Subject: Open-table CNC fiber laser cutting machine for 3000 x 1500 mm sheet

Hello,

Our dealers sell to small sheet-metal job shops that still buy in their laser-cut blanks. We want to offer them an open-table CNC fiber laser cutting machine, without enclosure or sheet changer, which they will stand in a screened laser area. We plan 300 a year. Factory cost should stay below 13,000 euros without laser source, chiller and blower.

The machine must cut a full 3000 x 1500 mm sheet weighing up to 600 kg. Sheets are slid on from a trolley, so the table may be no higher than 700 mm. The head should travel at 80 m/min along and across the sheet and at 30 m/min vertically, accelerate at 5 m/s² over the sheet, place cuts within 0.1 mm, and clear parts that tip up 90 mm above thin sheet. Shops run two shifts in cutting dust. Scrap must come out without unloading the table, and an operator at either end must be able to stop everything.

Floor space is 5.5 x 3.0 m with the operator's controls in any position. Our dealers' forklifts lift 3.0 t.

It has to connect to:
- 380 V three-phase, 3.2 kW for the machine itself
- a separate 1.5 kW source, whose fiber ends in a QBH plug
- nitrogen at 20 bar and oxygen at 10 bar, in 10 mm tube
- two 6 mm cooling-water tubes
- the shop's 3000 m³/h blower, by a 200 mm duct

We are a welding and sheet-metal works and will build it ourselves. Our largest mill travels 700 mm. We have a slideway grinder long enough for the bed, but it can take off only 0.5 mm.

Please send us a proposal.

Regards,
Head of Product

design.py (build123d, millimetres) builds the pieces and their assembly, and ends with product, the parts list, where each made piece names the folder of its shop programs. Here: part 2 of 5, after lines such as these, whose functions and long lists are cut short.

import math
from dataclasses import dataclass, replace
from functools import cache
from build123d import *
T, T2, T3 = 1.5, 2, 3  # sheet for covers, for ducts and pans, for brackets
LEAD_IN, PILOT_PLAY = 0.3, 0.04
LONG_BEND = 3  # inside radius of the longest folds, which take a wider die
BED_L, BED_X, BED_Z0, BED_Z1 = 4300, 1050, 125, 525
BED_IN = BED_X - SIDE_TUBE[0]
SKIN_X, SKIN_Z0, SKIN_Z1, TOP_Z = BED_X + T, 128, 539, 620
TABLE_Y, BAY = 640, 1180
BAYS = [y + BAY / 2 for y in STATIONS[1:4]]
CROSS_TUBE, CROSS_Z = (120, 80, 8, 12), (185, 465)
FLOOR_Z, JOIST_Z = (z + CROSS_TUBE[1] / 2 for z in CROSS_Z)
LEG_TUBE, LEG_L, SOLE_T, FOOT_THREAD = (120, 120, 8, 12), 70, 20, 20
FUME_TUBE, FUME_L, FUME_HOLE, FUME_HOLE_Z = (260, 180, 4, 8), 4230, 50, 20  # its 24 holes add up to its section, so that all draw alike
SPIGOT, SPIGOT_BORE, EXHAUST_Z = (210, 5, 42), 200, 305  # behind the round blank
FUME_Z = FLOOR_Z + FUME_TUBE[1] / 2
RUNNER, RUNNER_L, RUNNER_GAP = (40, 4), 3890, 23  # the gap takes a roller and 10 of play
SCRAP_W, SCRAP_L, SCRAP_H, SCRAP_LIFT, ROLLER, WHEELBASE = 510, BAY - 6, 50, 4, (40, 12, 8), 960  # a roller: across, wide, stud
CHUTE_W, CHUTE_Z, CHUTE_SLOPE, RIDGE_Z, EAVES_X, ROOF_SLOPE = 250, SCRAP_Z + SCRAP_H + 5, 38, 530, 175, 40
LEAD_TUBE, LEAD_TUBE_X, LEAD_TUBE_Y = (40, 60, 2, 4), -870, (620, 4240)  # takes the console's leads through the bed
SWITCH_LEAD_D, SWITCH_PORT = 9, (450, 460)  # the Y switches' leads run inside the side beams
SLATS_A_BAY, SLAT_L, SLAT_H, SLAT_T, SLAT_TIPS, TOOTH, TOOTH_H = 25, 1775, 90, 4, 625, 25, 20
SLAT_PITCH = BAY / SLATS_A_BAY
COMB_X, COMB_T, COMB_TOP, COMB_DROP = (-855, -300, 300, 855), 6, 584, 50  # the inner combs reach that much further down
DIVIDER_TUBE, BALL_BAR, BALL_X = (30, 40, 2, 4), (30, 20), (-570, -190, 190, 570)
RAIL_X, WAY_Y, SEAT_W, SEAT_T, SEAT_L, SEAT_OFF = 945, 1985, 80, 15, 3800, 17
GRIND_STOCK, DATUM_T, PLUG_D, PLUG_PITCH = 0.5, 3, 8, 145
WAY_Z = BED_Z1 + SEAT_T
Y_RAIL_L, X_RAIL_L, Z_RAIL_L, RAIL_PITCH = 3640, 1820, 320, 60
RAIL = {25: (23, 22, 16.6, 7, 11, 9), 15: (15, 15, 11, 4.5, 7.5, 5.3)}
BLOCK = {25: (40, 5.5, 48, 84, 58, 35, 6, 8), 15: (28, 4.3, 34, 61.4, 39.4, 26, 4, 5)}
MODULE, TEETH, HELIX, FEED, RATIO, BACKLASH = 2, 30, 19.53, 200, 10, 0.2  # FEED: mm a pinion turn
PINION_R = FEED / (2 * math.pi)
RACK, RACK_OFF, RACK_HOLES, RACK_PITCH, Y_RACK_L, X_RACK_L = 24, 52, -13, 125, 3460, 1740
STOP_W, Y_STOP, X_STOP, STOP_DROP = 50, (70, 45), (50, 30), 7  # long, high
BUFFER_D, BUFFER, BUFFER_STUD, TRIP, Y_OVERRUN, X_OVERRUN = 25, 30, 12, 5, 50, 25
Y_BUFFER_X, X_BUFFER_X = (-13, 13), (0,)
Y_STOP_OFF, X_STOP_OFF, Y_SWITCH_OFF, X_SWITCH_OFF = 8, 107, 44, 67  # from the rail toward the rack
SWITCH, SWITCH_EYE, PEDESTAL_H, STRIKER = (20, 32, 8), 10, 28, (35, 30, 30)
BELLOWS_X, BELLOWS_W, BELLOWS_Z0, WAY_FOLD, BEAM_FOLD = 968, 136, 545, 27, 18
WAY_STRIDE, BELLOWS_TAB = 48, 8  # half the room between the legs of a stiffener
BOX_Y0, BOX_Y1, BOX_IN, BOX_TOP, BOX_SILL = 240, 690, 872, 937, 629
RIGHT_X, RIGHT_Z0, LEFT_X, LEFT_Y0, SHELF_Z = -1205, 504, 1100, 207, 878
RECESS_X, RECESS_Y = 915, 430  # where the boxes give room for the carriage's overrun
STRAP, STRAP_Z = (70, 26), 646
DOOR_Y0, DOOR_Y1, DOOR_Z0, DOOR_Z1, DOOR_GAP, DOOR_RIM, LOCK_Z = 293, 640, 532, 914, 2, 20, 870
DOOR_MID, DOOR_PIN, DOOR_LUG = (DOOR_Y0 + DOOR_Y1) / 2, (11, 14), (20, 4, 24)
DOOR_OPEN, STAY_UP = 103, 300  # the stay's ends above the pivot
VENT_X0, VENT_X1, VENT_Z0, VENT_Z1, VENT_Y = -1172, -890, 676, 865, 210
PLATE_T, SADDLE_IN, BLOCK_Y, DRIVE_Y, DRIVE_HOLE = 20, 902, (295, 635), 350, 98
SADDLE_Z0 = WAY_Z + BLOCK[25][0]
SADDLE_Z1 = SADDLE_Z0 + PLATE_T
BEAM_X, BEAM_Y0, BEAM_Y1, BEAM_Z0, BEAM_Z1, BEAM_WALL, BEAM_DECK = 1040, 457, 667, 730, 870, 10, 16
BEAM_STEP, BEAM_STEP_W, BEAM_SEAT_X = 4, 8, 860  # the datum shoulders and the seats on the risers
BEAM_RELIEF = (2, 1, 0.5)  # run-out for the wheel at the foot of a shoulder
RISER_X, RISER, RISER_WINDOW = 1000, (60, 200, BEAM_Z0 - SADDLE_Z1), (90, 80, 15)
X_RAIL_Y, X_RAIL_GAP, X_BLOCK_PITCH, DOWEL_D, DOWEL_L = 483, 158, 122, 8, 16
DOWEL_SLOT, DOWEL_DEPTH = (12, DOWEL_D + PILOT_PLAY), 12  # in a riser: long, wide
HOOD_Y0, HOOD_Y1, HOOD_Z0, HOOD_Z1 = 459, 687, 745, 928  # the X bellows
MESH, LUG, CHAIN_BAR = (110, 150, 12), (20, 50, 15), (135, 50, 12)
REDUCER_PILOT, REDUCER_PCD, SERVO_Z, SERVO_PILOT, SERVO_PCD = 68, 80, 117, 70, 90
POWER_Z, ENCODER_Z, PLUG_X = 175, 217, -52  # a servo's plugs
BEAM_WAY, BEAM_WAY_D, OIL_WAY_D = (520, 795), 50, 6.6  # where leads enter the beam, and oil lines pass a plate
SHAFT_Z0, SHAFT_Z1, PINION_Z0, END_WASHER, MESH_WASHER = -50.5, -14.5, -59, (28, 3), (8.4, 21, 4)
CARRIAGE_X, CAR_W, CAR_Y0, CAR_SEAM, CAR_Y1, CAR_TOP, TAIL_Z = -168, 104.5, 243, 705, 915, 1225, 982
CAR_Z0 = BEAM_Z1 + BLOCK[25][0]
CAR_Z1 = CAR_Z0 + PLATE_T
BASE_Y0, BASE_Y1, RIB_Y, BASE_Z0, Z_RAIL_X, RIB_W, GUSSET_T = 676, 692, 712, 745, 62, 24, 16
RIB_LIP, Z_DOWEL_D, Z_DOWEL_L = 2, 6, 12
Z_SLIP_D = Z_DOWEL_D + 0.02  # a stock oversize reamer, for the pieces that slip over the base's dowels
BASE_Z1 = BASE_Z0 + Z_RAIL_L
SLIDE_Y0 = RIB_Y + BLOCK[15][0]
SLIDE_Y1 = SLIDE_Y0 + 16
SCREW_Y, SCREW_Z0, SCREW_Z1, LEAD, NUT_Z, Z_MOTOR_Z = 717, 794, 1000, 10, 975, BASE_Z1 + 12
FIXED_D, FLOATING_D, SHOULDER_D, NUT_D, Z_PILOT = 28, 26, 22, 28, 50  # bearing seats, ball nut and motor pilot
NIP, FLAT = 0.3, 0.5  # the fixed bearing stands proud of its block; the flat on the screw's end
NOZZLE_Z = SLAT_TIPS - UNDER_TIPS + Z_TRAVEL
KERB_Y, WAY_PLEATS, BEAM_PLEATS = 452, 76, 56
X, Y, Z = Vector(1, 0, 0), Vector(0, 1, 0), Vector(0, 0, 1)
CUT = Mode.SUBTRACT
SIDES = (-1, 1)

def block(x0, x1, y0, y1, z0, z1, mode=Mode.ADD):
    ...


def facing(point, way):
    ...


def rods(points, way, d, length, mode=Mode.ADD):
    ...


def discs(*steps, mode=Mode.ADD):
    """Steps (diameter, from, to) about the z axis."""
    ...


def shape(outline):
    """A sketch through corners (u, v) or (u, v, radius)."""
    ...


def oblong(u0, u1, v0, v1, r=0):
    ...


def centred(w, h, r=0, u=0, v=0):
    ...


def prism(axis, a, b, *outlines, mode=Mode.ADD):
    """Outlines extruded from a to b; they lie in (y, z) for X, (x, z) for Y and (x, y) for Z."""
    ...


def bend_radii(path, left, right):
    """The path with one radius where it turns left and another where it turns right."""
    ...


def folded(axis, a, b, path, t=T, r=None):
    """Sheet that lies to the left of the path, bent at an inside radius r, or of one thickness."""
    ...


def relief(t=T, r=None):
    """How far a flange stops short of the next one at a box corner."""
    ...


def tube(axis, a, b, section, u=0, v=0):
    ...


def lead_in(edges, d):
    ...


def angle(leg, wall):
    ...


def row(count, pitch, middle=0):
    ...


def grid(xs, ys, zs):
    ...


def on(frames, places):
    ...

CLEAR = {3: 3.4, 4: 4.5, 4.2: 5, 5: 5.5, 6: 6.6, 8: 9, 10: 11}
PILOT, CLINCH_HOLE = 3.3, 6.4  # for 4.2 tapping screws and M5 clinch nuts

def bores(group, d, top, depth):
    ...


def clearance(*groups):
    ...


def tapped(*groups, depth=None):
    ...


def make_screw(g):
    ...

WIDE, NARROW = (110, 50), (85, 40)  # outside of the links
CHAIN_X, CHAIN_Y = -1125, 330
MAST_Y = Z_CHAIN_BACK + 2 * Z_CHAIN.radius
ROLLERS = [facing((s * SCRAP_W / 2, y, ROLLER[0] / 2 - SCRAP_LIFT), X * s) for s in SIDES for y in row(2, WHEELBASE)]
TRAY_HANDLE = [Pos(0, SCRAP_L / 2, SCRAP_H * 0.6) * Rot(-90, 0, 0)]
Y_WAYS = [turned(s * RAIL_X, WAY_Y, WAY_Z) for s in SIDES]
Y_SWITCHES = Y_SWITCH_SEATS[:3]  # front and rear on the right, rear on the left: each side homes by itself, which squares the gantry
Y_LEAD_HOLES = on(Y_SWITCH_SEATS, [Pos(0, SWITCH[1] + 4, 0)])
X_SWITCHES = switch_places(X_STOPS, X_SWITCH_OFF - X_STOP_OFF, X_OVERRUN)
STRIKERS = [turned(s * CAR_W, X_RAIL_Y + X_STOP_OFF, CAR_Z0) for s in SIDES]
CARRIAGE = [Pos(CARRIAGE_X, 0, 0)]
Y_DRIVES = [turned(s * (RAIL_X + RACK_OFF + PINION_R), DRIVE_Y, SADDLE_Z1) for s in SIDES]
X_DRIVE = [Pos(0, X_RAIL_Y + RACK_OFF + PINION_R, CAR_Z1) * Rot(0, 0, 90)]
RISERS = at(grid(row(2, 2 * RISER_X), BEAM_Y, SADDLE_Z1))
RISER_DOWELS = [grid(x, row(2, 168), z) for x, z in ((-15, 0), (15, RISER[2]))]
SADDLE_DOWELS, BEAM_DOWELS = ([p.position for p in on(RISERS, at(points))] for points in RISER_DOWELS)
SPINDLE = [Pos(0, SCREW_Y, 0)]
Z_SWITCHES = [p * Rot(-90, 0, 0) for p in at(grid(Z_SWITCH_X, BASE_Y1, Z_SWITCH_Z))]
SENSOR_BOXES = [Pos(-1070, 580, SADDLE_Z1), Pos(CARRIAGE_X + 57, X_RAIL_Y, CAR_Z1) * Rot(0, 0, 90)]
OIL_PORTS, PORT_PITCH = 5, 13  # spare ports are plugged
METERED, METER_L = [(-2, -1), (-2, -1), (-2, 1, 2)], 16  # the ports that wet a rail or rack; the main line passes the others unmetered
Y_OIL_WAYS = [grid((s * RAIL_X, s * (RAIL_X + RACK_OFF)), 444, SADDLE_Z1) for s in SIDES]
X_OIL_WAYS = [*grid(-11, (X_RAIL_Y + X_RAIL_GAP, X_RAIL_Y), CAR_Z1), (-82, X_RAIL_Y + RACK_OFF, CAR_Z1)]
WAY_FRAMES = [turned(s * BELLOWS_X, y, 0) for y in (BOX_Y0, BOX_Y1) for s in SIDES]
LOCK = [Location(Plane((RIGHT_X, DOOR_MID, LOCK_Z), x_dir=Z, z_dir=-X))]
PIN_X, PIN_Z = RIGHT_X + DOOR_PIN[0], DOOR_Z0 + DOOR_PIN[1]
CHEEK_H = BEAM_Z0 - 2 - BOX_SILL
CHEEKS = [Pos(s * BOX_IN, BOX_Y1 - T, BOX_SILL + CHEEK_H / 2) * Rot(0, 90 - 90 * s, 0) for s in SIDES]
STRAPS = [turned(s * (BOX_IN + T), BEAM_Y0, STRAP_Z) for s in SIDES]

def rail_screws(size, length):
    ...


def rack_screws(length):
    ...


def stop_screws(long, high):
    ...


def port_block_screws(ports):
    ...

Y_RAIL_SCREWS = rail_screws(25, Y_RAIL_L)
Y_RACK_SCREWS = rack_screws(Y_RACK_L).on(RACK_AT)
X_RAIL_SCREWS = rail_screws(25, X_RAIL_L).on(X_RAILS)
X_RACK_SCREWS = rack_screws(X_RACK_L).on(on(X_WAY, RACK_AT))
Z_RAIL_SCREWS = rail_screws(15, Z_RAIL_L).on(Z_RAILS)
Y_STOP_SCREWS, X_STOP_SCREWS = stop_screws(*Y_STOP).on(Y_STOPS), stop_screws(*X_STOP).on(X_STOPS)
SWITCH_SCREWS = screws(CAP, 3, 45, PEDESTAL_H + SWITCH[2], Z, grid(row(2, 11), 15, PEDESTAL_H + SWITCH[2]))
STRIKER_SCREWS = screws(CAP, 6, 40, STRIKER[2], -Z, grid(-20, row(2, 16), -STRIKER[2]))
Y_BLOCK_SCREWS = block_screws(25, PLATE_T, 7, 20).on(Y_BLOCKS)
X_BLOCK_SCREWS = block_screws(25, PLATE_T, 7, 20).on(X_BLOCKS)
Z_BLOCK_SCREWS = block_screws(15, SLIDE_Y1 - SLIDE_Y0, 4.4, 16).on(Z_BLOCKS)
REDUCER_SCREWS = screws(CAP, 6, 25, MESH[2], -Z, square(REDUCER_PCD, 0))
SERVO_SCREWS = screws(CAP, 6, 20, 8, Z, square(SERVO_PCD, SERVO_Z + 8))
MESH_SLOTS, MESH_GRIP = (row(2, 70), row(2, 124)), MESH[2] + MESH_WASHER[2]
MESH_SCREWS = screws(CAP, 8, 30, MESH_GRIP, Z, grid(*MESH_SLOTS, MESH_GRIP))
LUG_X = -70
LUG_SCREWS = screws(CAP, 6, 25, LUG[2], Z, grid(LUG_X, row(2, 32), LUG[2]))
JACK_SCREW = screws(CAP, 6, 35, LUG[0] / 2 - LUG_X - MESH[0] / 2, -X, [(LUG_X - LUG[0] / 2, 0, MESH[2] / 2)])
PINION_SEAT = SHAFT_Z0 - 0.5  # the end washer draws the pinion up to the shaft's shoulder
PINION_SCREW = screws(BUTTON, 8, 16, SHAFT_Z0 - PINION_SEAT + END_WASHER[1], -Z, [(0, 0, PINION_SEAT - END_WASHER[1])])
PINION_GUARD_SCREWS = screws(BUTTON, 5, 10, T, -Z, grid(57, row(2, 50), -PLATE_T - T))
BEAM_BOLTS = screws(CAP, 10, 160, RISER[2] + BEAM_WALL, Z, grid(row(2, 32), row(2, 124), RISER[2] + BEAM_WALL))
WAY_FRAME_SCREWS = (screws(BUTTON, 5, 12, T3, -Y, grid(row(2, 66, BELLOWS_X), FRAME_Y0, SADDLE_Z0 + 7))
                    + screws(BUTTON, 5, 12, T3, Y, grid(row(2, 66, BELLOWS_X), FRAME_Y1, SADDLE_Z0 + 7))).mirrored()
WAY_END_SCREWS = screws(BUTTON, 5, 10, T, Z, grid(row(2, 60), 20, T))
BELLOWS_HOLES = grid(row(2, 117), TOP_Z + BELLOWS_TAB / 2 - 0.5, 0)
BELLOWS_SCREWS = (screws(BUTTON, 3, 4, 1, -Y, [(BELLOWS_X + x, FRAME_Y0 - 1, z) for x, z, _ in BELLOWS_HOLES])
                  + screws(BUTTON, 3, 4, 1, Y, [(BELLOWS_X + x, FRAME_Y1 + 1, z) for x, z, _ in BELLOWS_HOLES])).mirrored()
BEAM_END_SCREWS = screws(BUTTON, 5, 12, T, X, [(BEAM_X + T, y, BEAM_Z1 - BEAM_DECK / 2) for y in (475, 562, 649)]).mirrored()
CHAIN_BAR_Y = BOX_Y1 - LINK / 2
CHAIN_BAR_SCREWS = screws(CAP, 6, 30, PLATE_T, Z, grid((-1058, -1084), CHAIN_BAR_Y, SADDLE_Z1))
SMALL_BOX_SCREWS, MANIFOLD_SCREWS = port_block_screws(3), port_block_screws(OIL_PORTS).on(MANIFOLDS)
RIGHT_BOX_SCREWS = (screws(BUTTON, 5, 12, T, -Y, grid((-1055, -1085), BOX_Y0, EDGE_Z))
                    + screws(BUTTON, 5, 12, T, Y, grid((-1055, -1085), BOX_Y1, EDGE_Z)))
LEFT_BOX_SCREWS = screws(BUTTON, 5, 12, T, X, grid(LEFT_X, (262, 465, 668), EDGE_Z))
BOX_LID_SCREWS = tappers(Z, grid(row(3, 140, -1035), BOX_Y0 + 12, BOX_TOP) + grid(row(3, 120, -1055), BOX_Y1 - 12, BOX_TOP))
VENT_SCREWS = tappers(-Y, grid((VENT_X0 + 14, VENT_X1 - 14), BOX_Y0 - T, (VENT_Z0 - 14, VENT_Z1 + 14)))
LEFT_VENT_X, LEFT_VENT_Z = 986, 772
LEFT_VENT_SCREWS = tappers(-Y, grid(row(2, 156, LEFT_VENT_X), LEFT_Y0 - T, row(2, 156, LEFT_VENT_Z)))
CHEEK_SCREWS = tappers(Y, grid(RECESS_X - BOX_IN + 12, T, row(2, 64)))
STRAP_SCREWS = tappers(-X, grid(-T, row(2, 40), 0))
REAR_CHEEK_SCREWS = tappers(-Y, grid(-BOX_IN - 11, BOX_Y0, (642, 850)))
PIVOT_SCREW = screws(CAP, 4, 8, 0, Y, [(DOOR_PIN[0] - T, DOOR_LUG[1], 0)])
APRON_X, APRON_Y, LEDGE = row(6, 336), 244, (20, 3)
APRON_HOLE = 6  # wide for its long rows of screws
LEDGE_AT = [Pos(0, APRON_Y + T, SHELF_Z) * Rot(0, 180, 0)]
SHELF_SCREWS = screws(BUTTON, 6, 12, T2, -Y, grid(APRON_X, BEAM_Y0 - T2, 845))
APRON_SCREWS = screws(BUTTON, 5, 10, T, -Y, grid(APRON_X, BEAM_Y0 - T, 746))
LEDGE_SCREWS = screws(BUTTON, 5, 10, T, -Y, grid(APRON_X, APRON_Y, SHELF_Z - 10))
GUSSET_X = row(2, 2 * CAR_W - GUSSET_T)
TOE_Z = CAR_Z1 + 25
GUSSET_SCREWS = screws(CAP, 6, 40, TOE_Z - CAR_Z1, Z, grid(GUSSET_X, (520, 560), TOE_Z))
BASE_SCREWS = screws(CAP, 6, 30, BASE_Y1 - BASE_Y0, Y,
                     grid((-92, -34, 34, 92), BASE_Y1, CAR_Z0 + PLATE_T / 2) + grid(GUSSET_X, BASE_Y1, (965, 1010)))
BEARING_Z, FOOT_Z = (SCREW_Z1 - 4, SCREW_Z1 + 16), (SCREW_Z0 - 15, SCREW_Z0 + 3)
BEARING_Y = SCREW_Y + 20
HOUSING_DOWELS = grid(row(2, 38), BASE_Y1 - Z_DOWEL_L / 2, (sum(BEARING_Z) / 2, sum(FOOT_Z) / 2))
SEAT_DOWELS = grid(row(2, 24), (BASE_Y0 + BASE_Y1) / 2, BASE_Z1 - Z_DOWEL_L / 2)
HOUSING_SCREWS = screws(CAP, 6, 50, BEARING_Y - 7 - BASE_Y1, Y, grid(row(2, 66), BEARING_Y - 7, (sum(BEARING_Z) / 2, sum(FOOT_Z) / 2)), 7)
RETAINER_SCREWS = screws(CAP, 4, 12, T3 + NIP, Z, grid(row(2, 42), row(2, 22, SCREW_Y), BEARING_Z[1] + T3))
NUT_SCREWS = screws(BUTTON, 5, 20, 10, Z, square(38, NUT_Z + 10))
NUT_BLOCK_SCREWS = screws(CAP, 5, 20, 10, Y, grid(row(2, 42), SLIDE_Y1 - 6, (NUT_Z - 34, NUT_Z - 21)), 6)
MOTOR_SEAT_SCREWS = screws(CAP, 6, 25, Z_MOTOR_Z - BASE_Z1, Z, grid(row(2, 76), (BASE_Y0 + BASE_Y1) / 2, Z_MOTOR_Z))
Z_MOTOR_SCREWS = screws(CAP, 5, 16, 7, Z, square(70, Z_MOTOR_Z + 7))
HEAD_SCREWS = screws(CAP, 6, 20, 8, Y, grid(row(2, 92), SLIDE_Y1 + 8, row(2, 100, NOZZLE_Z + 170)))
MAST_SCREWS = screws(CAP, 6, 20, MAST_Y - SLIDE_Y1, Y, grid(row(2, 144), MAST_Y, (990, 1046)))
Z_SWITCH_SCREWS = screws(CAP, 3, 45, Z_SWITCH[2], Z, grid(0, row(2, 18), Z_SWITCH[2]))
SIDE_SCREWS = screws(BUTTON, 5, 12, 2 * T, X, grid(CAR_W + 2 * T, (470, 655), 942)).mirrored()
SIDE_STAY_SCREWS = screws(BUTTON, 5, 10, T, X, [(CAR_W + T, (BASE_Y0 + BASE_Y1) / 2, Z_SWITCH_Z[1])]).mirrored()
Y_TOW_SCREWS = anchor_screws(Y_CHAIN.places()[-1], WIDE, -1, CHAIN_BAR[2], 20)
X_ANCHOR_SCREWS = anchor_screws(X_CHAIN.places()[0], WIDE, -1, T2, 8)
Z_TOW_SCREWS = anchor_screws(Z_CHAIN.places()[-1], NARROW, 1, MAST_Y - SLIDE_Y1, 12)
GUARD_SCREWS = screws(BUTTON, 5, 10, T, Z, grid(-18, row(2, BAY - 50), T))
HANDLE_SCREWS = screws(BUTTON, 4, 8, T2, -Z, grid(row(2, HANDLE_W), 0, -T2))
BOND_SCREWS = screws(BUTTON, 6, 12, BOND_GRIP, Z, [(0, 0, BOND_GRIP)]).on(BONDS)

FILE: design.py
def make_levelling_foot():
    with BuildPart() as p:
        revolve(Plane.XZ * shape([(0, 0), (60, 0), (60, 10), (54, 12), (0, 12)]), Axis.Z)
        with BuildSketch(Plane.XY.offset(12)):
            RegularPolygon(15, 6, major_radius=False)
        extrude(amount=12)
        discs((FOOT_THREAD, 24, 100))
    return p.part


DATUM_X, DATUM_L = (RAIL[25][0] / 2, RACK_OFF + MODULE - RACK), Y_RAIL_L / 2


def make_seat_bar():
    """It goes on when the frame is welded and aged, packed level to 0.2 by laser; its stitch welds bow the beam 0.2 more."""
    with BuildPart() as p:  # then cut on the slideway grinder and jig-drilled, as no mill here spans the bed
        prism("Z", -SEAT_T, 0, centred(SEAT_W, SEAT_L, u=SEAT_OFF))
        block(*DATUM_X, -DATUM_L, DATUM_L, 0, GRIND_STOCK)  # the land under the datum strips
        tapped(Y_RAIL_SCREWS, Y_RACK_SCREWS, Y_STOP_SCREWS.seen_from(Y_WAYS[0]), SWITCH_SCREWS.on(Y_SWITCHES).seen_from(Y_WAYS[0]), depth=SEAT_T)
        rods([q.position for q in on([Y_WAYS[0].inverse()], Y_LEAD_HOLES)], -Z, SWITCH_LEAD_D, SEAT_T, CUT)
    return p.part


def make_datum_strip(stock=0):
    with BuildPart() as p:  # plug-welded on the seat bar and ground with it; the rail lies against one edge, the rack against the other
        prism("Z", GRIND_STOCK, GRIND_STOCK + DATUM_T, oblong(DATUM_X[0] - stock, DATUM_X[1] + stock, *row(2, DATUM_L - 1)))
        rods(grid(sum(DATUM_X) / 2, row(13, PLUG_PITCH), GRIND_STOCK), Z, PLUG_D, DATUM_T, CUT)
    return p.part


def make_fume_duct():
    with BuildPart() as p:
        tube("Y", 0, FUME_L, FUME_TUBE)
        rods([(-FUME_TUBE[0] / 2, y, FUME_HOLE_Z) for bay in BAYS for y in row(4, 250, bay)], X, FUME_HOLE, FUME_TUBE[0], CUT)
    return p.part


def make_fume_cap():
    with BuildPart() as p:
        prism("Y", 0, T3, centred(*FUME_TUBE[:2], FUME_TUBE[3]))
    return p.part


def make_fume_outlet():
    w, h, wall, r = FUME_TUBE
    with BuildPart() as p:
        prism("Y", 0, T3, centred(w, SPIGOT[0] + 20, r))
        with BuildSketch(Plane.XZ):
            Circle(SPIGOT_BORE / 2)
            with Locations((0, FUME_Z - EXHAUST_Z)):
                Rectangle(w, h - 2 * wall, mode=Mode.INTERSECT)
        extrude(amount=-T3, mode=CUT)
    return p.part


def make_fume_spigot():
    d, wall, length = SPIGOT
    with BuildPart() as p:  # socket for the lip-sealed EN 1506 nipple of a 200 mm duct, which is pushed in from outside
        discs((d, 0, length))
        Hole(d / 2 - wall)
    return p.part


def pit_wall(z0):
    """An end wall of the pit under the slats. The blower's 3000 m3/h then come from above: 0.45 m/s round a full sheet."""
    with BuildPart() as p:
        prism("Y", 0, T3, oblong(-BED_IN, BED_IN, z0, CROSS_Z[1] - CROSS_TUBE[1] / 2))
        prism("Y", 0, T3, centred(FUME_TUBE[0] + 0.4, 2 * FUME_TUBE[1], FUME_TUBE[3], 0, FLOOR_Z),
              centred(LEAD_TUBE[0] + 0.4, 2 * LEAD_TUBE[1] + 0.4, LEAD_TUBE[3], LEAD_TUBE_X, FLOOR_Z), mode=CUT)
    return p.part


def make_spark_baffle():
    return pit_wall(FLOOR_Z)  # welded all round, it shuts the electrical bay off from the table


def make_pit_end():
    return pit_wall(CHUTE_Z)  # the trays pass under it


def make_duct_roof():
    eaves = RIDGE_Z - EAVES_X * math.tan(math.radians(ROOF_SLOPE))
    with BuildPart() as p:  # sheds slugs into the trays, and keeps them off the suction holes and rollers
        folded("Y", *row(2, BAY - CROSS_TUBE[0] - 0.2), [(EAVES_X, eaves), (0, RIDGE_Z), (-EAVES_X, eaves)], T3)
    return p.part


def make_lead_tube():
    with BuildPart() as p:
        tube("Y", *LEAD_TUBE_Y, LEAD_TUBE)
    return p.part


def make_tray_runner():
    with BuildPart() as p:
        prism("Y", -RUNNER_L / 2, RUNNER_L / 2, angle(*RUNNER))
    return p.part


def make_chute():
    rise, notch = math.tan(math.radians(CHUTE_SLOPE)), CROSS_Z[1] - CROSS_TUBE[1] / 2 - 2 * T2
    lip, top = (-CHUTE_W, CHUTE_Z), CHUTE_Z + CHUTE_W * rise
    with BuildPart() as p:  # leads slugs and dross into a scrap tray and closes the pit's side
        folded("Y", *row(2, BAY - CROSS_TUBE[0] - 20), [lip, (0, top), (0, top + 20)], T2)
        folded("Y", *row(2, BAY - 1), [lip, ((notch - top) / rise, notch)], T2)  # it passes under the cross members
    return p.part


def make_scrap_tray():
    w, half, high = SCRAP_W / 2, SCRAP_L / 2, SCRAP_H
    with BuildPart() as p:  # floor of the pit; it rolls out through the front door
        folded("Y", relief(T2) - half, half - relief(T2), [(-w, high), (-w, 0), (w, 0), (w, high)], T2)
        folded("X", relief(T2) - w, w - relief(T2), [(-half, high), (-half, 0), (half, 0), (half, high)], T2)
        with Locations(*ROLLERS):
            Cylinder(ROLLER[2] / 2 + 0.2, 2 * T2, mode=CUT)
        clearance(HANDLE_SCREWS.on(TRAY_HANDLE))
    return p.part


def make_tray_roller():
    d, wide, stud = ROLLER
    with BuildPart() as p:  # wheel, bearing and stud are drawn as one
        discs((d, 1, 1 + wide))
        chamfer(p.edges().filter_by(GeomType.CIRCLE), 2)
        discs((2 * stud, 0, 1), (stud, -stud, 0))
    return p.part


def make_tray_link():
    with BuildPart() as p:  # hangs over the ends of two trays, so that the first draws the next to the door
        folded("X", -30, 30, [(24, -42), (24, T2), (-24, T2), (-24, -42)], T2)
    return p.part


# ---------------------------------------------------------------- table

def make_comb():
    high, floor = COMB_TOP - JOIST_Z, SLAT_TIPS - SLAT_H - JOIST_Z
    with BuildPart() as p:
        prism("X", -COMB_T / 2, COMB_T / 2, oblong(1 - BAY / 2, BAY / 2 - 1, 0, high))
        prism("X", -COMB_T, COMB_T, *[centred(SLAT_T + 0.6, high - floor, 0, y, (high + floor) / 2) for y in row(SLATS_A_BAY, SLAT_PITCH)], mode=CUT)
    return p.part


def make_inner_comb():
    half = (BAY - CROSS_TUBE[0]) / 2 - 1
    with BuildPart() as p:  # deeper between the cross members, as a whole sheet can bear on the ball row
        add(make_comb())
        block(-COMB_T / 2, COMB_T / 2, -half, half, -COMB_DROP, 0)
    return p.part


def make_slat():
    root = SLAT_H - TOOTH_H
    teeth = [q for x in row(SLAT_L // TOOTH, TOOTH) for q in ((x - TOOTH / 2, root), (x - 1, SLAT_H), (x + 1, SLAT_H))]
    with BuildPart() as p:
        prism("Y", -SLAT_T / 2, SLAT_T / 2, [(-SLAT_L / 2, 0), *teeth, (SLAT_L / 2, root), (SLAT_L / 2, 0)])
    return p.part


def make_table_divider():
    with BuildPart() as p:
        tube("X", -SLAT_L / 2, SLAT_L / 2, DIVIDER_TUBE)
    return p.part


def make_ball_bar():
    with BuildPart() as p:
        Box(SLAT_L, *BALL_BAR)
        with Locations(*grid(BALL_X, 0, 0)):
            Hole(4)
    return p.part


def make_loading_ball():
    with BuildPart() as p:
        discs((8, -15, 0), (34, 0, 15))
        with Locations((0, 0, 11)):
            Sphere(10)
    return p.part


def make_way_guard():
    with BuildPart() as p:  # keeps sparks off the bellows
        folded("Y", 1 - BAY / 2, BAY / 2 - 1, [(-30, 0), (0, 0), (0, TOP_Z + 2 - JOIST_Z)])
        clearance(GUARD_SCREWS)
    return p.part


# ---------------------------------------------------------------- guideways, under the bellows

def rail_section(size, play=0):
    w, h, waist = RAIL[size][:3]
    w, n = w / 2 + play, waist / 2 + play
    half = [(w, 0), (w, h * 0.45), (n, h * 0.58), (n, h * 0.68), (w, h * 0.8), (w, h * 0.95 + play), (w - h * 0.05, h + play)]
    return half + [(-x, z) for x, z in half[::-1]]


def make_rail(size, length):
    _, high, _, hole, head, sink = RAIL[size]
    with BuildPart() as p:
        prism("Y", -length / 2, length / 2, rail_section(size))
        with Locations(*[q * Pos(0, 0, sink) for q in rail_screws(size, length).places]):
            CounterBoreHole(hole / 2, head / 2, sink, high)
    return p.part


def block_holes(size):
    high, *_, pitch, d, deep = BLOCK[size]
    return grid(row(2, pitch), row(2, pitch), high), -Z, d, deep


def make_rail_block(size):
    high, gap, wide, long, steel = BLOCK[size][:5]
    with BuildPart() as p:
        prism("Z", gap, high, centred(wide, steel))
        prism("Z", gap, high - 1.5, centred(wide - 1.5, long))  # end caps with their seals
        prism("Y", -long, long, rail_section(size, 0.15), mode=CUT)
        rods(*block_holes(size), CUT)
    return p.part


def make_rack(length):
    pitch, lean = FEED / TEETH, math.tan(math.radians(HELIX))
    flank = math.tan(math.radians(20)) / math.cos(math.radians(HELIX))
    tip, root = MODULE, -1.25 * MODULE
    gap = [(x, s * (pitch / 4 + x * flank)) for x, s in ((tip, -1), (root, -1), (root, 1), (tip, 1))]
    teeth = [(x, y + dy) for y in row(2 * int(length / 2 / pitch - 0.5) + 1, pitch) for x, dy in gap]
    outline = [(tip - RACK, -length / 2), (tip, -length / 2), *teeth, (tip, length / 2), (tip - RACK, length / 2)]
    with BuildPart() as p:  # its pitch line lies on x = 0; the butted lengths are drawn as one run
        extrude(Pos(0, -lean * RACK / 2, 0) * shape(outline), amount=RACK * math.hypot(1, lean), dir=Vector(0, lean, 1).normalized())
        clearance(rack_screws(length))
    return p.part


def make_pinion():
    pressure = math.atan(math.tan(math.radians(20)) / math.cos(math.radians(HELIX)))
    base, twist = PINION_R * math.cos(pressure), math.degrees(math.tan(math.radians(HELIX)) / PINION_R)
    involute = lambda a: math.tan(a) - a
    half = lambda r: (FEED / TEETH / 2 - BACKLASH) / 2 / PINION_R + involute(pressure) - involute(math.acos(min(base / r, 1)))
    radii = [PINION_R + k * MODULE for k in (-1.25, -0.7, 0, 0.5, 1)]
    tooth = [(r, -half(r)) for r in radii] + [(r, half(r)) for r in radii[::-1]]
    outline = [(r * math.cos(a + math.tau * i / TEETH), r * math.sin(a + math.tau * i / TEETH)) for i in range(TEETH) for r, a in tooth]
    with BuildPart() as p:
        bottom = (Pos(0, 0, PINION_Z0) * Rot(0, 0, 11 * twist) * shape(outline)).face()
        add(Solid.extrude_linear_with_rotation(bottom, (0, 0, PINION_Z0), (0, 0, RACK), -RACK * twist))
        discs((40, PINION_Z0 + RACK, SHAFT_Z1))
        discs((22.02, PINION_Z0, SHAFT_Z1), (END_WASHER[0] + 2, PINION_Z0, PINION_SEAT), mode=CUT)
        block(0, 13.8, -3.01, 3.01, PINION_Z0, SHAFT_Z1, CUT)  # DIN 6885 keyway
    return p.part


def make_pinion_screw():
    with BuildPart() as p:
        add(make_screw(PINION_SCREW))
        discs((END_WASHER[0], -END_WASHER[1], 0))
    return p.part


def stop_block(long, high, buffers):
    with BuildPart() as p:
        block(-STOP_W / 2, STOP_W / 2, 0, long, 0, high)
        clearance(stop_screws(long, high))
        rods(grid(buffers, 0, high - STOP_DROP), Y, 6, BUFFER_STUD + 3, CUT)
    return p.part


def make_y_stop():
    return stop_block(*Y_STOP, Y_BUFFER_X)


def make_x_stop():
    return stop_block(*X_STOP, X_BUFFER_X)


def make_buffer():
    with BuildPart() as p:
        discs((BUFFER_D, 0, BUFFER), (6, -BUFFER_STUD, 0))
    return p.part


def switch_block(z0, z1, r=0):
    w, long, _ = SWITCH
    with BuildPart() as p:  # the eye lies on the z axis and looks up at the passing plate
        prism("Z", z0, z1, oblong(-w / 2, w / 2, -SWITCH_EYE, long - SWITCH_EYE, r))
        clearance(SWITCH_SCREWS)
    return p.part


def make_limit_switch():
    return switch_block(PEDESTAL_H, PEDESTAL_H + SWITCH[2], 2)


def make_switch_pedestal():
    return switch_block(0, PEDESTAL_H)


def make_striker():
    long, wide, high = STRIKER
    with BuildPart() as p:  # hangs under the carriage plate and meets an X buffer
        block(-long, 0, -wide / 2, wide / 2, -high, 0)
        clearance(STRIKER_SCREWS)
    return p.part


def bellows(section, length, pleats, fold, cloth, legs, tab=None):
    """Pleats along z between two flat end collars; section(inset) is the open outline, fold the width of a flank.
    Every fourth pleat has a PVC stiffener, whose legs slide beside the guideway and carry the cloth."""
    band = lambda a, b: shape(section(a) + section(b)[::-1])
    step = (length - 2) / (2 * pleats)
    depth = math.sqrt(fold ** 2 - step ** 2)
    folds = [band(0, cloth), band(depth - cloth, depth)]
    with BuildPart() as p:
        loft([(Pos(0, 0, 1 + i * step) * folds[i % 2]).face() for i in range(2 * pleats + 1)], ruled=True)
        extrude([(Pos(0, 0, z) * band(0, fold)).face() for z in (0, length - 1)], amount=1, dir=Z)
        frame = (band(cloth / 2, fold) + [shape(leg) for leg in legs]).face()
        extrude([Pos(0, 0, 0.5 + 2 * i * step) * frame for i in range(4, pleats, 4)], amount=1, dir=Z)
        if tab is not None:  # screwed to the gantry
            prism("Z", tab, tab + 1, centred(BELLOWS_W, BELLOWS_TAB, v=TOP_Z + BELLOWS_TAB / 2))
            rods([(x, y, tab) for x, y, _ in BELLOWS_HOLES], Z, CLEAR[BELLOWS_SCREWS.d], 1, CUT)
    return p.part


def make_way_bellows(length, cloth, tab):
    w = BELLOWS_W / 2
    legs = [oblong(*sorted((s * WAY_STRIDE, s * (w - 3))), BED_Z1, BELLOWS_Z0 + 5) for s in SIDES]
    return bellows(lambda i: [(i - w, BELLOWS_Z0), (i - w, TOP_Z - i), (w - i, TOP_Z - i), (w - i, BELLOWS_Z0)], length, WAY_PLEATS, WAY_FOLD, cloth, legs, tab)


def make_beam_bellows(length):
    rear, front = row(2, X_RAIL_GAP + RAIL[25][0] + 2, X_RAIL_Y + X_RAIL_GAP / 2)
    legs = [oblong(HOOD_Y0 + 1, rear, BEAM_Z1 + BEAM_STEP, HOOD_Z1 - 5), oblong(front, HOOD_Y1 - 5, BEAM_Z1, HOOD_Z1 - 5)]
    return bellows(lambda i: [(HOOD_Y0, HOOD_Z1 - i), (HOOD_Y1 - i, HOOD_Z1 - i), (HOOD_Y1 - i, HOOD_Z0)], length, BEAM_PLEATS, BEAM_FOLD, 1, legs)


def make_way_frame():
    eye = RAIL_X + Y_SWITCH_OFF - BELLOWS_X
    with BuildPart() as p:  # carries a Y bellows, passes over the limit switch and meets the buffer
        prism("Y", -T3 / 2, T3 / 2, oblong(-BELLOWS_W / 2, BELLOWS_W / 2, BELLOWS_Z0, BOX_SILL - 1, 2))
        block(-42, 42, -T3, T3, BELLOWS_Z0, WAY_Z + RACK + 4, CUT)
        block(eye - SWITCH[0] / 2 - 3, 42, -T3, T3, BELLOWS_Z0, SADDLE_Z0 + 0.5, CUT)
        clearance(WAY_FRAME_SCREWS.seen_from(WAY_FRAMES[1]))
        tapped(BELLOWS_SCREWS.seen_from(WAY_FRAMES[1]))
    return p.part


def make_way_end():
    with BuildPart() as p:
        folded("X", -BELLOWS_W / 2, BELLOWS_W / 2, [(0, TOP_Z - BED_Z1), (0, 0), (32, 0)])
        for s in SIDES:  # the stiffeners' legs pass beside its foot
            block(s * (WAY_STRIDE - 4), s * BELLOWS_W, 0, 32, 0, relief(), CUT)
        clearance(WAY_END_SCREWS)
    return p.part


# ---------------------------------------------------------------- rack drives

def make_mesh_plate():
    with BuildPart() as p:
        prism("Z", 0, MESH[2], centred(*MESH[:2], 6))
        Hole(REDUCER_PILOT / 2)
        lead_in(p.edges(), REDUCER_PILOT)
        clearance(REDUCER_SCREWS)
        with BuildSketch():
            with Locations(*grid(*MESH_SLOTS, 0)):
                SlotOverall(14, CLEAR[MESH_SCREWS.d])
        extrude(amount=MESH[2], mode=CUT)
        tapped(JACK_SCREW, depth=14)
    return p.part


def make_jack_lug():
    with BuildPart() as p:
        prism("Z", 0, LUG[2], centred(*LUG[:2], u=LUG_X))
        clearance(LUG_SCREWS, JACK_SCREW)
    return p.part


def make_pinion_guard():
    wall, half, top, low = 43.5, 40, -PLATE_T, -64.5
    with BuildPart() as p:  # under the saddle; its lip comes within 5 of the side panel
        folded("Y", relief() - half, half - relief(), [(27, low), (wall, low), (wall, top - T), (66, top - T)])
        folded("Z", low + 7, top - relief(), [(-22, -half), (wall, -half), (wall, half), (-22, half)])
        clearance(PINION_GUARD_SCREWS)
    return p.part


def make_reducer_housing():
    with BuildPart() as p:
        discs((46, SHAFT_Z1 + 2, 2), (REDUCER_PILOT - PILOT_PLAY, 2, MESH[2]), (90, MESH[2], 74))
        prism("Z", 74, SERVO_Z, centred(80, 80, 6))
        discs((30.1, SHAFT_Z1, 19.9), (66, 19.9, 45.1), (12.1, 45.1, 75.9), (36.1, 75.9, SERVO_Z), (SERVO_PILOT, SERVO_Z - 3, SERVO_Z), mode=CUT)
        tapped(REDUCER_SCREWS, SERVO_SCREWS)
    return p.part


def make_reducer_output():
    with BuildPart() as p:  # planet carrier and keyed shaft
        discs((22, SHAFT_Z0, SHAFT_Z1), (30, SHAFT_Z1, 20), (64, 20, 45))
        block(0, 13.5, -3, 3, SHAFT_Z0 + 4, SHAFT_Z1 - 4)
        tapped(PINION_SCREW)  # DIN 332 centre thread
    return p.part


def make_reducer_input():
    with BuildPart() as p:  # sun and its hub
        discs((12, 45.2, 76), (36, 76, SERVO_Z - 3))
        discs((19.02, SERVO_Z - 35, SERVO_Z), mode=CUT)
        block(0, 12.3, -3.01, 3.01, SERVO_Z - 35, SERVO_Z, CUT)
    return p.part


def servo_case(frame, z0, z1):
    """A square motor case whose corners are relieved for the flange screws."""
    h, n = frame / 2, frame * 0.31
    quarter = [(h, n), (n, n), (n, h)]
    prism("Z", z0, z1, [(c * x - s * y, s * x + c * y) for c, s in ((1, 0), (0, 1), (-1, 0), (0, -1)) for x, y in quarter])


def make_servo_stator():
    z = SERVO_Z
    with BuildPart() as p:  # 80 frame: 70 pilot, four holes on 90
        prism("Z", z, z + 8, centred(80, 80, 6))
        servo_case(80, z + 8, z + 88)
        discs((SERVO_PILOT - PILOT_PLAY, z - 2.9, z), (76, z + 88, z + 112))  # pilot, encoder cap
        for level in (POWER_Z, ENCODER_Z):  # keyed plugs
            block(PLUG_X - 10, -30, -12, 12, level - 10, level + 10)
        discs((19.1, z - 3, z + 100), (46, z + 12.9, z + 78.1), mode=CUT)
        clearance(SERVO_SCREWS)
    return p.part


def make_servo_rotor():
    z = SERVO_Z
    with BuildPart() as p:
        discs((19, z - 35, z + 99), (44, z + 13, z + 78))
        block(0, 12, -3, 3, z - 32, z - 7)
    return p.part


# ---------------------------------------------------------------- gantry

def saddle(side):
    block(side * SADDLE_IN, side * (LEFT_X - T), BOX_Y0 + T, BOX_Y1 - T, SADDLE_Z0, SADDLE_Z1)
    rods([d.position for d in Y_DRIVES], -Z, DRIVE_HOLE, PLATE_T, CUT)
    rods(SADDLE_DOWELS, -Z, DOWEL_D, DOWEL_L / 2, CUT)  # the dowels are pressed home
    clearance(Y_BLOCK_SCREWS)
    tapped(MESH_SCREWS.on(Y_DRIVES), LUG_SCREWS.on(Y_DRIVES), PINION_GUARD_SCREWS.on(Y_DRIVES), BEAM_BOLTS.on(RISERS), depth=PLATE_T)
    tapped(WAY_FRAME_SCREWS, MANIFOLD_SCREWS)
    rods(Y_OIL_WAYS[side > 0], -Z, OIL_WAY_D, PLATE_T, CUT)

def make_right_saddle():
    with BuildPart() as p:
        saddle(-1)
        clearance(CHAIN_BAR_SCREWS)
        tapped(RIGHT_BOX_SCREWS, SMALL_BOX_SCREWS.on(SENSOR_BOXES), BOND_SCREWS)
    return p.part


def make_left_saddle():
    with BuildPart() as p:
        saddle(1)
        tapped(LEFT_BOX_SCREWS)
    return p.part


def make_riser():
    w, long, high = RISER
    with BuildPart() as p:
        prism("X", -w / 2, w / 2, centred(long, high, v=high / 2))
        prism("X", -w, w, centred(*RISER_WINDOW, v=high / 2), mode=CUT)
        clearance(BEAM_BOLTS)
        for (hole, slot), way in zip(RISER_DOWELS, (Z, -Z)):  # the dowels stand in saddle and beam; of each pair a hole takes one, a slot the other
            rods([hole], way, DOWEL_D, DOWEL_DEPTH, CUT)
            with BuildSketch(Plane.XY.offset(slot[2])):
                with Locations(slot[:2]):
                    SlotOverall(*DOWEL_SLOT, rotation=90)
            extrude(amount=DOWEL_DEPTH, dir=way, mode=CUT)
    return p.part


def make_dowel(length=DOWEL_L, d=DOWEL_D):
    with BuildPart() as p:
        discs((d, 0, length))
        chamfer(p.edges().filter_by(GeomType.CIRCLE), 0.6)
    return p.part


BEAM_DATUMS = (X_RAIL_Y + RACK_OFF + MODULE - RACK, X_RAIL_Y - RAIL[25][0] / 2)


def beam_section(stock=0):
    """Outline and two cells, with stock on deck and shoulders; a shoulder stands behind the rack and another behind the master rail."""
    low, top, step = BEAM_Z0 - GRIND_STOCK, BEAM_Z1 + stock, BEAM_Z1 + BEAM_STEP
    wide, deep, under = BEAM_RELIEF
    shoulder = [(wide, top), (wide, BEAM_Z1 - deep), (-under, BEAM_Z1 - deep), (-under, BEAM_Z1 + deep), (stock, BEAM_Z1 + deep),
                (stock, step), (-BEAM_STEP_W, step), (-BEAM_STEP_W, top)]
    shoulders = [(y + dy, z) for y in BEAM_DATUMS for dy, z in shoulder]
    outline = [(BEAM_Y0, low), (BEAM_Y1, low), (BEAM_Y1, top), *shoulders, (BEAM_Y0, top)]
    spans = ((BEAM_Y0 + BEAM_WALL, 571), (579, BEAM_Y1 - BEAM_WALL))
    return outline, [[q[:2] for q in oblong(a, b, BEAM_Z0 + BEAM_WALL, BEAM_Z1 - BEAM_DECK)] for a, b in spans]


def make_crossbeam():
    """A precision extrusion, straightened under the press to 0.3 before it is ground."""
    outline, cells = beam_section()
    with BuildPart() as p:  # riser seats, deck and shoulders are cut on the slideway grinder, as no mill here spans them
        prism("X", -BEAM_X, BEAM_X, outline)
        prism("X", -BEAM_X, BEAM_X, *cells, mode=CUT)
        for s in SIDES:
            block(s * BEAM_SEAT_X, s * BEAM_X, BEAM_Y0, BEAM_Y1, BEAM_Z0 - GRIND_STOCK, BEAM_Z0, CUT)
        rods(grid(row(7, 240), BEAM_Y0, 795), Y, 70, BEAM_Y1 - BEAM_Y0, CUT)  # lightening holes
        tapped(X_RAIL_SCREWS, X_RACK_SCREWS, X_STOP_SCREWS, SWITCH_SCREWS.on(X_SWITCHES), depth=BEAM_DECK)
        tapped(SHELF_SCREWS, APRON_SCREWS, depth=BEAM_WALL)
        tapped(BEAM_END_SCREWS)
        clearance(BEAM_BOLTS.on(RISERS))
        rods([(q.position.X, q.position.Y, BEAM_Z1 + 4) for q in BEAM_BOLTS.on(RISERS).places], -Z, 22, BEAM_DECK + 4, CUT)  # for the key
        rods(BEAM_DOWELS, Z, DOWEL_D, BEAM_WALL, CUT)
        lead_in(p.edges().filter_by_position(Axis.Z, BEAM_Z0 - 0.1, BEAM_Z0 + 0.1), DOWEL_D)
    return p.part


def make_beam_end():
    with BuildPart() as p:
        prism("X", 0, T, oblong(HOOD_Y0, HOOD_Y1, BEAM_Z0, HOOD_Z1))
        clearance(BEAM_END_SCREWS.seen_from(Pos(BEAM_X, 0, 0)))
        rods([(0, *BEAM_WAY)], X, BEAM_WAY_D, T, CUT)
    return p.part


def make_chain_bar():
    long, wide, thick = CHAIN_BAR
    with BuildPart() as p:
        prism("Z", SADDLE_Z0 - thick, SADDLE_Z0, centred(long, wide, 0, CHAIN_X + (long - WIDE[0]) / 2, CHAIN_BAR_Y))
        tapped(CHAIN_BAR_SCREWS)
        clearance(Y_TOW_SCREWS)
    return p.part


def make_port_block(ports):
    with BuildPart() as p:
        prism("Z", 0, 20, centred(20, ports * PORT_PITCH + 21, 2))
        rods(grid(0, row(ports, PORT_PITCH), 20), Z, 10, 10)
        clearance(port_block_screws(ports))
    return p.part


OIL_HOLES = grid(0, row(OIL_PORTS, PORT_PITCH), 30), -Z, 6, 8


def make_oil_manifold():
    with BuildPart() as p:
        add(make_port_block(OIL_PORTS))
        rods(*OIL_HOLES, CUT)
    return p.part


def make_metering_unit():
    with BuildPart() as p:
        with BuildSketch():
            RegularPolygon(4, 6, major_radius=False)
        extrude(amount=METER_L)
        discs((6, -6, 0))
    return p.part


def make_grommet(hole, bore, wall):
    with BuildPart() as p:
        discs((hole + 4, -2, 0), (hole, 0, wall), (hole + 4, wall, wall + 2))
        Hole(bore / 2)
    return p.part


def make_clinch_nut():
    with BuildPart() as p:
        discs((CLINCH_HOLE, -0.9, 0), (8.7, 0, 2))
        Hole(2.5)
    return p.part


def make_right_box():
    top, inner = BOX_TOP - T, -BOX_IN
    with BuildPart() as p:
        folded("Z", RIGHT_Z0, top - relief(), [(-RECESS_X, BOX_Y1), (RIGHT_X, BOX_Y1), (RIGHT_X, BOX_Y0), (inner, BOX_Y0)])
        block(RIGHT_X, RIGHT_X + T, BOX_Y0 + relief(), BOX_Y1 - relief(), top - relief(), top)
        folded("X", RIGHT_X + 8, inner, [(BOX_Y0 + 20, top), (BOX_Y0, top), (BOX_Y0, top - 20)])
        folded("X", RIGHT_X + 8, -RECESS_X, [(BOX_Y1, top - 20), (BOX_Y1, top), (BOX_Y1 - 20, top)])
        prism("Y", BOX_Y0, BOX_Y1, [(-1060, RIGHT_Z0), (-1060, 570), (-1038, 570), (-1038, BOX_SILL), (inner, BOX_SILL), (inner, RIGHT_Z0)], mode=CUT)
        block(CHAIN_X - 60, -1060, BOX_Y1 - T, BOX_Y1, RIGHT_Z0, 572, CUT)  # for the Y chain
        block(RIGHT_X, RIGHT_X + T, DOOR_Y0, DOOR_Y1, DOOR_Z0, DOOR_Z1, CUT)
        prism("Y", BOX_Y0, BOX_Y0 + T, oblong(VENT_X0 + 12, VENT_X1 - 12, VENT_Z0 + 10, VENT_Z1 - 10, 8), mode=CUT)
        clearance(RIGHT_BOX_SCREWS, CHEEK_SCREWS.on(CHEEKS), REAR_CHEEK_SCREWS)
        tapped(BOX_LID_SCREWS, VENT_SCREWS)
    return p.part


def make_box_lid():
    with BuildPart() as p:
        prism("Z", BOX_TOP - T, BOX_TOP, [(RIGHT_X, BOX_Y0, 3), (-BOX_IN, BOX_Y0, 3), (-BOX_IN, RECESS_Y, 3),
                                          (-RECESS_X, RECESS_Y, 3), (-RECESS_X, BOX_Y1, 3), (RIGHT_X, BOX_Y1, 3)])
        clearance(BOX_LID_SCREWS)
    return p.part


def make_box_door():
    y0, y1, z0, z1 = DOOR_Y0 + DOOR_GAP, DOOR_Y1 - DOOR_GAP, DOOR_Z0 + DOOR_GAP, DOOR_Z1 - DOOR_GAP
    rim = RIGHT_X + DOOR_RIM
    with BuildPart() as p:
        folded("Z", z0 + relief(), z1 - relief(), [(rim, y1), (RIGHT_X, y1), (RIGHT_X, y0), (rim, y0)])
        folded("Y", y0 + relief(), y1 - relief(), [(rim, z1), (RIGHT_X, z1), (RIGHT_X, z0), (rim, z0)])
        rods([(PIN_X, y0, PIN_Z)], Y, 4.3, y1 - y0, CUT)
        rods([(PIN_X, y1, PIN_Z + STAY_UP)], -Y, 4.3, T, CUT)  # for the stay
        with BuildSketch(Plane(LOCK[0])):  # cut-out of a 19 mm cam lock
            Circle(9.6)
            Rectangle(20, 16.2, mode=Mode.INTERSECT)
        extrude(amount=-T, mode=CUT)
    return p.part


def make_door_lug():
    leg, wall, long = DOOR_LUG
    with BuildPart() as p:
        prism("Z", -long / 2, long / 2, angle(leg, wall))
        tapped(PIVOT_SCREW)
    return p.part


def make_door_keeper():
    wall, stop = RIGHT_X + T, RIGHT_X + DOOR_RIM
    with BuildPart() as p:  # the door shuts on one side of its lip, the cam on the other
        folded("Y", DOOR_MID - 40, DOOR_MID + 40, [(wall, DOOR_Z1 + 19), (wall, DOOR_Z1), (stop, DOOR_Z1), (stop, DOOR_Z1 - 14)])
    return p.part


def make_lock_barrel():
    with BuildPart() as p:
        discs((19, -21.4, 0))
        block(-10, 10, -8, 8, -22, 0, Mode.INTERSECT)
        discs((23, 0, 2.5))
        block(-4, 4, -1, 1, -6, 3, CUT)  # key slot
        discs((8.1, -22, -9.9), mode=CUT)
    return p.part


def make_lock_nut():
    with BuildPart() as p:
        with BuildSketch(Plane.XY.offset(-T)):
            RegularPolygon(11, 6, major_radius=False)
            Circle(9.5, mode=CUT)
        extrude(amount=-3)
    return p.part


def make_lock_cam():
    grip = DOOR_RIM + T
    with BuildPart() as p:
        prism("Z", -grip - 2, -grip, oblong(-8, 38, -8, 8, 4))
        discs((8, -grip, -10))
    return p.part


def wave_slots(x, z, way):
    """Two stepped vent slots that meet at a bridge; way: which way their outer ends step."""
    line = [(4, 0), (18, 0), (28, way * 9), (59, way * 9)]
    return [[(x + s * u, z + v - 3) for u, v in line] + [(x + s * u, z + v + 3) for u, v in line[::-1]] for s in SIDES]


def make_vent_hood():
    wall = BOX_Y0 - T
    with BuildPart() as p:
        folded("X", VENT_X0 + relief(), VENT_X1 - relief(),
               [(wall, VENT_Z1 + 23), (wall, VENT_Z1), (VENT_Y, VENT_Z1), (VENT_Y, VENT_Z0), (wall, VENT_Z0), (wall, VENT_Z0 - 23)])
        folded("Z", VENT_Z0 + relief(), VENT_Z1 - relief(), [(VENT_X0, wall + 1), (VENT_X0, VENT_Y), (VENT_X1, VENT_Y), (VENT_X1, wall + 1)])
        prism("Y", VENT_Y, VENT_Y + T, *[s for x in row(2, 133, (VENT_X0 + VENT_X1) / 2) for z in row(7, 24, 766) for s in wave_slots(x, z, 1)], mode=CUT)
        clearance(VENT_SCREWS)
    return p.part


def make_front_cheek(side=1):
    with BuildPart() as p:
        folded("Z", -CHEEK_H / 2, CHEEK_H / 2, [(RECESS_X - BOX_IN + 22, 0), (0, 0), (0, BEAM_Y0 + T - BOX_Y1)])
        tapped(CHEEK_SCREWS)
        clearance(STRAP_SCREWS.on(STRAPS).seen_from(CHEEKS[side > 0]))
    return p.part


def make_right_front_cheek():
    return make_front_cheek(-1)


def make_cheek_strap():
    with BuildPart() as p:  # lies behind the seam of two cheeks
        prism("X", 0, T, centred(*STRAP, 3))
        tapped(STRAP_SCREWS)
    return p.part


def make_right_cheek():
    with BuildPart() as p:
        folded("Z", BOX_SILL, SHELF_Z, [(-BOX_IN - 20, BOX_Y0 + T), (-BOX_IN, BOX_Y0 + T), (-BOX_IN, BEAM_Y0 - 2)])
        tapped(REAR_CHEEK_SCREWS)
        clearance(STRAP_SCREWS.on(STRAPS))
    return p.part


SEAM_Y = BEAM_Y0 - 2
MOTOR_HOOD = [(SEAM_Y, SHELF_Z), (LEFT_Y0, SHELF_Z), (LEFT_Y0, 668), (BOX_Y0, BOX_SILL)]
BEAM_HOOD = [(BOX_Y1, BOX_SILL), (BOX_Y1, BOX_TOP), (SEAM_Y - T, BOX_TOP), (SEAM_Y - T, SHELF_Z)]


def make_motor_hood():
    with BuildPart() as p:
        folded("X", BOX_IN + T, LEFT_X - T, MOTOR_HOOD)
        prism("Y", LEFT_Y0, LEFT_Y0 + T, centred(134, 150, 8, LEFT_VENT_X, LEFT_VENT_Z), mode=CUT)
        tapped(LEFT_VENT_SCREWS)
    return p.part


def make_beam_hood():
    with BuildPart() as p:
        folded("X", RECESS_X, LEFT_X - T, BEAM_HOOD)
        clearance(CHEEK_SCREWS.on(CHEEKS))
    return p.part


def make_left_wall():
    with BuildPart() as p:
        prism("X", LEFT_X - T, LEFT_X, bend_radii(BEAM_HOOD, 2 * T, T)[1:] + bend_radii(MOTOR_HOOD, 2 * T, T)[1:] + [(BOX_Y0, 535), (BOX_Y1, 535)])
        clearance(LEFT_BOX_SCREWS)
    return p.part


def make_left_cheek():
    with BuildPart() as p:
        prism("X", BOX_IN, BOX_IN + T, bend_radii(MOTOR_HOOD, 2 * T, T) + [(SEAM_Y, BOX_SILL)])
        clearance(STRAP_SCREWS.on(STRAPS))
    return p.part


def make_vent_plate():
    with BuildPart() as p:
        prism("Y", LEFT_Y0 - T, LEFT_Y0, centred(184, 184, 4, LEFT_VENT_X, LEFT_VENT_Z))
        prism("Y", LEFT_Y0 - T, LEFT_Y0, *[s for z in row(5, 26, LEFT_VENT_Z + 4) for s in wave_slots(LEFT_VENT_X, z, -1)], mode=CUT)
        clearance(LEFT_VENT_SCREWS)
    return p.part


SHELF_X = BOX_IN - 1


def make_chain_shelf():
    with BuildPart() as p:
        folded("X", -SHELF_X, SHELF_X, [(BOX_Y0, BOX_TOP), (BOX_Y0, SHELF_Z), (BEAM_Y0 - T2, SHELF_Z), (BEAM_Y0 - T2, 833)], T2, LONG_BEND)
        clearance(SHELF_SCREWS, X_ANCHOR_SCREWS)
    return p.part


def make_shelf_kerb():
    with BuildPart() as p:
        folded("X", -SHELF_X, SHELF_X, [(KERB_Y - 20, SHELF_Z + T2), (KERB_Y, SHELF_Z + T2), (KERB_Y, HOOD_Z1)], r=LONG_BEND)
    return p.part


def make_shelf_ledge():
    with BuildPart() as p:  # takes the apron's upper screws
        prism("X", -SHELF_X, SHELF_X, angle(*LEDGE))
        tapped(LEDGE_SCREWS.seen_from(LEDGE_AT[0]))
    return p.part


def make_apron():
    with BuildPart() as p:
        folded("X", -SHELF_X, SHELF_X, [(APRON_Y, SHELF_Z - 1), (APRON_Y, 856), (BEAM_Y0 - T, 758), (BEAM_Y0 - T, BEAM_Z0)], r=LONG_BEND)
        for group in (APRON_SCREWS, LEDGE_SCREWS):
            bores(group, APRON_HOLE, 0, T)
    return p.part


# ---------------------------------------------------------------- carriage and Z unit

def make_carriage_plate():
    with BuildPart() as p:
        block(-CAR_W, CAR_W, HOOD_Y0 - 2, BASE_Y0, CAR_Z0, CAR_Z1)
        rods([X_DRIVE[0].position], -Z, DRIVE_HOLE, PLATE_T, CUT)
        clearance(X_BLOCK_SCREWS)
        tapped(MESH_SCREWS.on(X_DRIVE), LUG_SCREWS.on(X_DRIVE), GUSSET_SCREWS, depth=PLATE_T)
        tapped(BASE_SCREWS, STRIKER_SCREWS.on(STRIKERS), *[g.seen_from(CARRIAGE[0]) for g in (SMALL_BOX_SCREWS.on(SENSOR_BOXES), MANIFOLD_SCREWS, BOND_SCREWS)])
        rods(X_OIL_WAYS, -Z, OIL_WAY_D, PLATE_T, CUT)
    return p.part


def make_gusset():
    here = Pos(GUSSET_X[1], 0, 0)
    with BuildPart() as p:
        prism("X", -GUSSET_T / 2, GUSSET_T / 2, [(HOOD_Y0, CAR_Z1), (BASE_Y0, CAR_Z1), (BASE_Y0, 1030), (645, 1030), (580, TOE_Z, 15), (HOOD_Y0, TOE_Z)])
        clearance(GUSSET_SCREWS.seen_from(here))
        tapped(BASE_SCREWS.seen_from(here))
        tapped(SIDE_SCREWS.seen_from(here), depth=GUSSET_T)
    return p.part


def make_z_base():
    with BuildPart() as p:
        block(-CAR_W, CAR_W, BASE_Y0, BASE_Y1, BASE_Z0, BASE_Z1)
        for x in row(2, 2 * Z_RAIL_X):
            block(x - RIB_W / 2, x + RIB_W / 2, BASE_Y1, RIB_Y + RIB_LIP, BASE_Z0, BASE_Z1)
        block(*row(2, 2 * Z_RAIL_X + RAIL[15][0]), RIB_Y, RIB_Y + RIB_LIP, BASE_Z0, BASE_Z1, CUT)  # a datum lip stays outside each rail
        rods(HOUSING_DOWELS, Y, Z_DOWEL_D, Z_DOWEL_L, CUT)
        rods(SEAT_DOWELS, Z, Z_DOWEL_D, Z_DOWEL_L, CUT)
        clearance(BASE_SCREWS)
        tapped(Z_RAIL_SCREWS, MOTOR_SEAT_SCREWS, SIDE_STAY_SCREWS, Z_SWITCH_SCREWS.on(Z_SWITCHES))
        tapped(HOUSING_SCREWS, depth=BASE_Y1 - BASE_Y0)
    return p.part


def make_bearing_block():
    with BuildPart() as p:  # seat of a 7001 pair
        block(-43, 43, BASE_Y1, BEARING_Y, BEARING_Z[0], BEARING_Z[1] - NIP)
        with Locations((0, SCREW_Y, BEARING_Z[1])):
            CounterBoreHole(SHOULDER_D / 2, FIXED_D / 2, BEARING_Z[1] - SCREW_Z1)
        lead_in(p.edges().group_by(Axis.Z)[-1], FIXED_D)
        clearance(HOUSING_SCREWS)
        rods(HOUSING_DOWELS, Y, Z_SLIP_D, Z_DOWEL_L + 1, CUT)
        tapped(RETAINER_SCREWS)
    return p.part


def make_foot_block():
    with BuildPart() as p:  # seat of a floating 6000
        block(-43, 43, BASE_Y1, BEARING_Y, *FOOT_Z)
        with Locations(facing((0, SCREW_Y, FOOT_Z[0]), -Z)):
            CounterBoreHole(SHOULDER_D / 2, FLOATING_D / 2, SCREW_Z0 + 0.5 - FOOT_Z[0])
        lead_in(p.edges().group_by(Axis.Z)[0], FLOATING_D)
        clearance(HOUSING_SCREWS)
        rods(HOUSING_DOWELS, Y, Z_SLIP_D, Z_DOWEL_L + 1, CUT)
    return p.part


def make_bearing_retainer():
    with BuildPart() as p:
        prism("Z", BEARING_Z[1], BEARING_Z[1] + T3, centred(56, 36, 3, v=SCREW_Y))
        rods([(0, SCREW_Y, BEARING_Z[1])], Z, 23, T3, CUT)
        clearance(RETAINER_SCREWS)
    return p.part


def make_motor_seat():
    with BuildPart() as p:  # 60 frame: 50 pilot, four holes on 70
        prism("Z", BASE_Z1, Z_MOTOR_Z, oblong(-48, 48, BASE_Y0, 752, 4))
        rods([(0, SCREW_Y, BASE_Z1)], Z, Z_PILOT, Z_MOTOR_Z - BASE_Z1, CUT)
        lead_in(p.edges(), Z_PILOT)
        clearance(MOTOR_SEAT_SCREWS)
        rods(SEAT_DOWELS, Z, Z_SLIP_D, 2 * Z_DOWEL_L, CUT)
        tapped(Z_MOTOR_SCREWS.on(SPINDLE), depth=Z_MOTOR_Z - BASE_Z1)
    return p.part


def make_nut_block():
    with BuildPart() as p:
        block(-28, 28, BASE_Y1 + 4, SLIDE_Y0, NUT_Z - 40, NUT_Z)
        rods([(0, SCREW_Y, NUT_Z)], -Z, NUT_D, 40, CUT)
        lead_in(p.edges(), NUT_D)
        tapped(NUT_SCREWS.on(SPINDLE), NUT_BLOCK_SCREWS)
    return p.part


def make_z_slide():
    with BuildPart() as p:
        prism("Y", SLIDE_Y0, SLIDE_Y1, oblong(-84, 84, NOZZLE_Z + 106, 1055, 5))
        clearance(Z_BLOCK_SCREWS, NUT_BLOCK_SCREWS)
        tapped(HEAD_SCREWS, MAST_SCREWS, depth=SLIDE_Y1 - SLIDE_Y0)
    return p.part


def make_chain_mast():
    half = [(40, 1075, 6), (40, 978, 4), (84, 978, 4), (84, 1080, 10), (35, 1150, 10), (35, 1243, 4)]
    with BuildPart() as p:  # it straddles the head, whose fiber plug stands in the chain's end link
        prism("Y", SLIDE_Y1, MAST_Y, half + [(-x, z, r) for x, z, r in half[::-1]])
        clearance(MAST_SCREWS, Z_TOW_SCREWS.seen_from(CARRIAGE[0]))
    return p.part


def make_ball_screw():
    with BuildPart() as p:
        discs((10, SCREW_Z0 - 11, SCREW_Z0 - 9.1), (9.6, SCREW_Z0 - 9.1, SCREW_Z0 - 8), (10, SCREW_Z0 - 8, SCREW_Z0),
              (16, SCREW_Z0, SCREW_Z1), (12, SCREW_Z1, SCREW_Z1 + 26), (10, SCREW_Z1 + 26, SCREW_Z1 + 45))
        block(-5, 5, 5 - FLAT, 5, SCREW_Z1 + 30, SCREW_Z1 + 45, CUT)
    return p.part


def make_ball_nut():
    with BuildPart() as p:
        discs((48, NUT_Z, NUT_Z + 10))
        block(-24, 24, -20, 20, NUT_Z, NUT_Z + 10, Mode.INTERSECT)
        discs((NUT_D - PILOT_PLAY, NUT_Z - 47, NUT_Z))
        discs((16.4, NUT_Z - 47, NUT_Z + 10), mode=CUT)
        clearance(NUT_SCREWS)
    return p.part
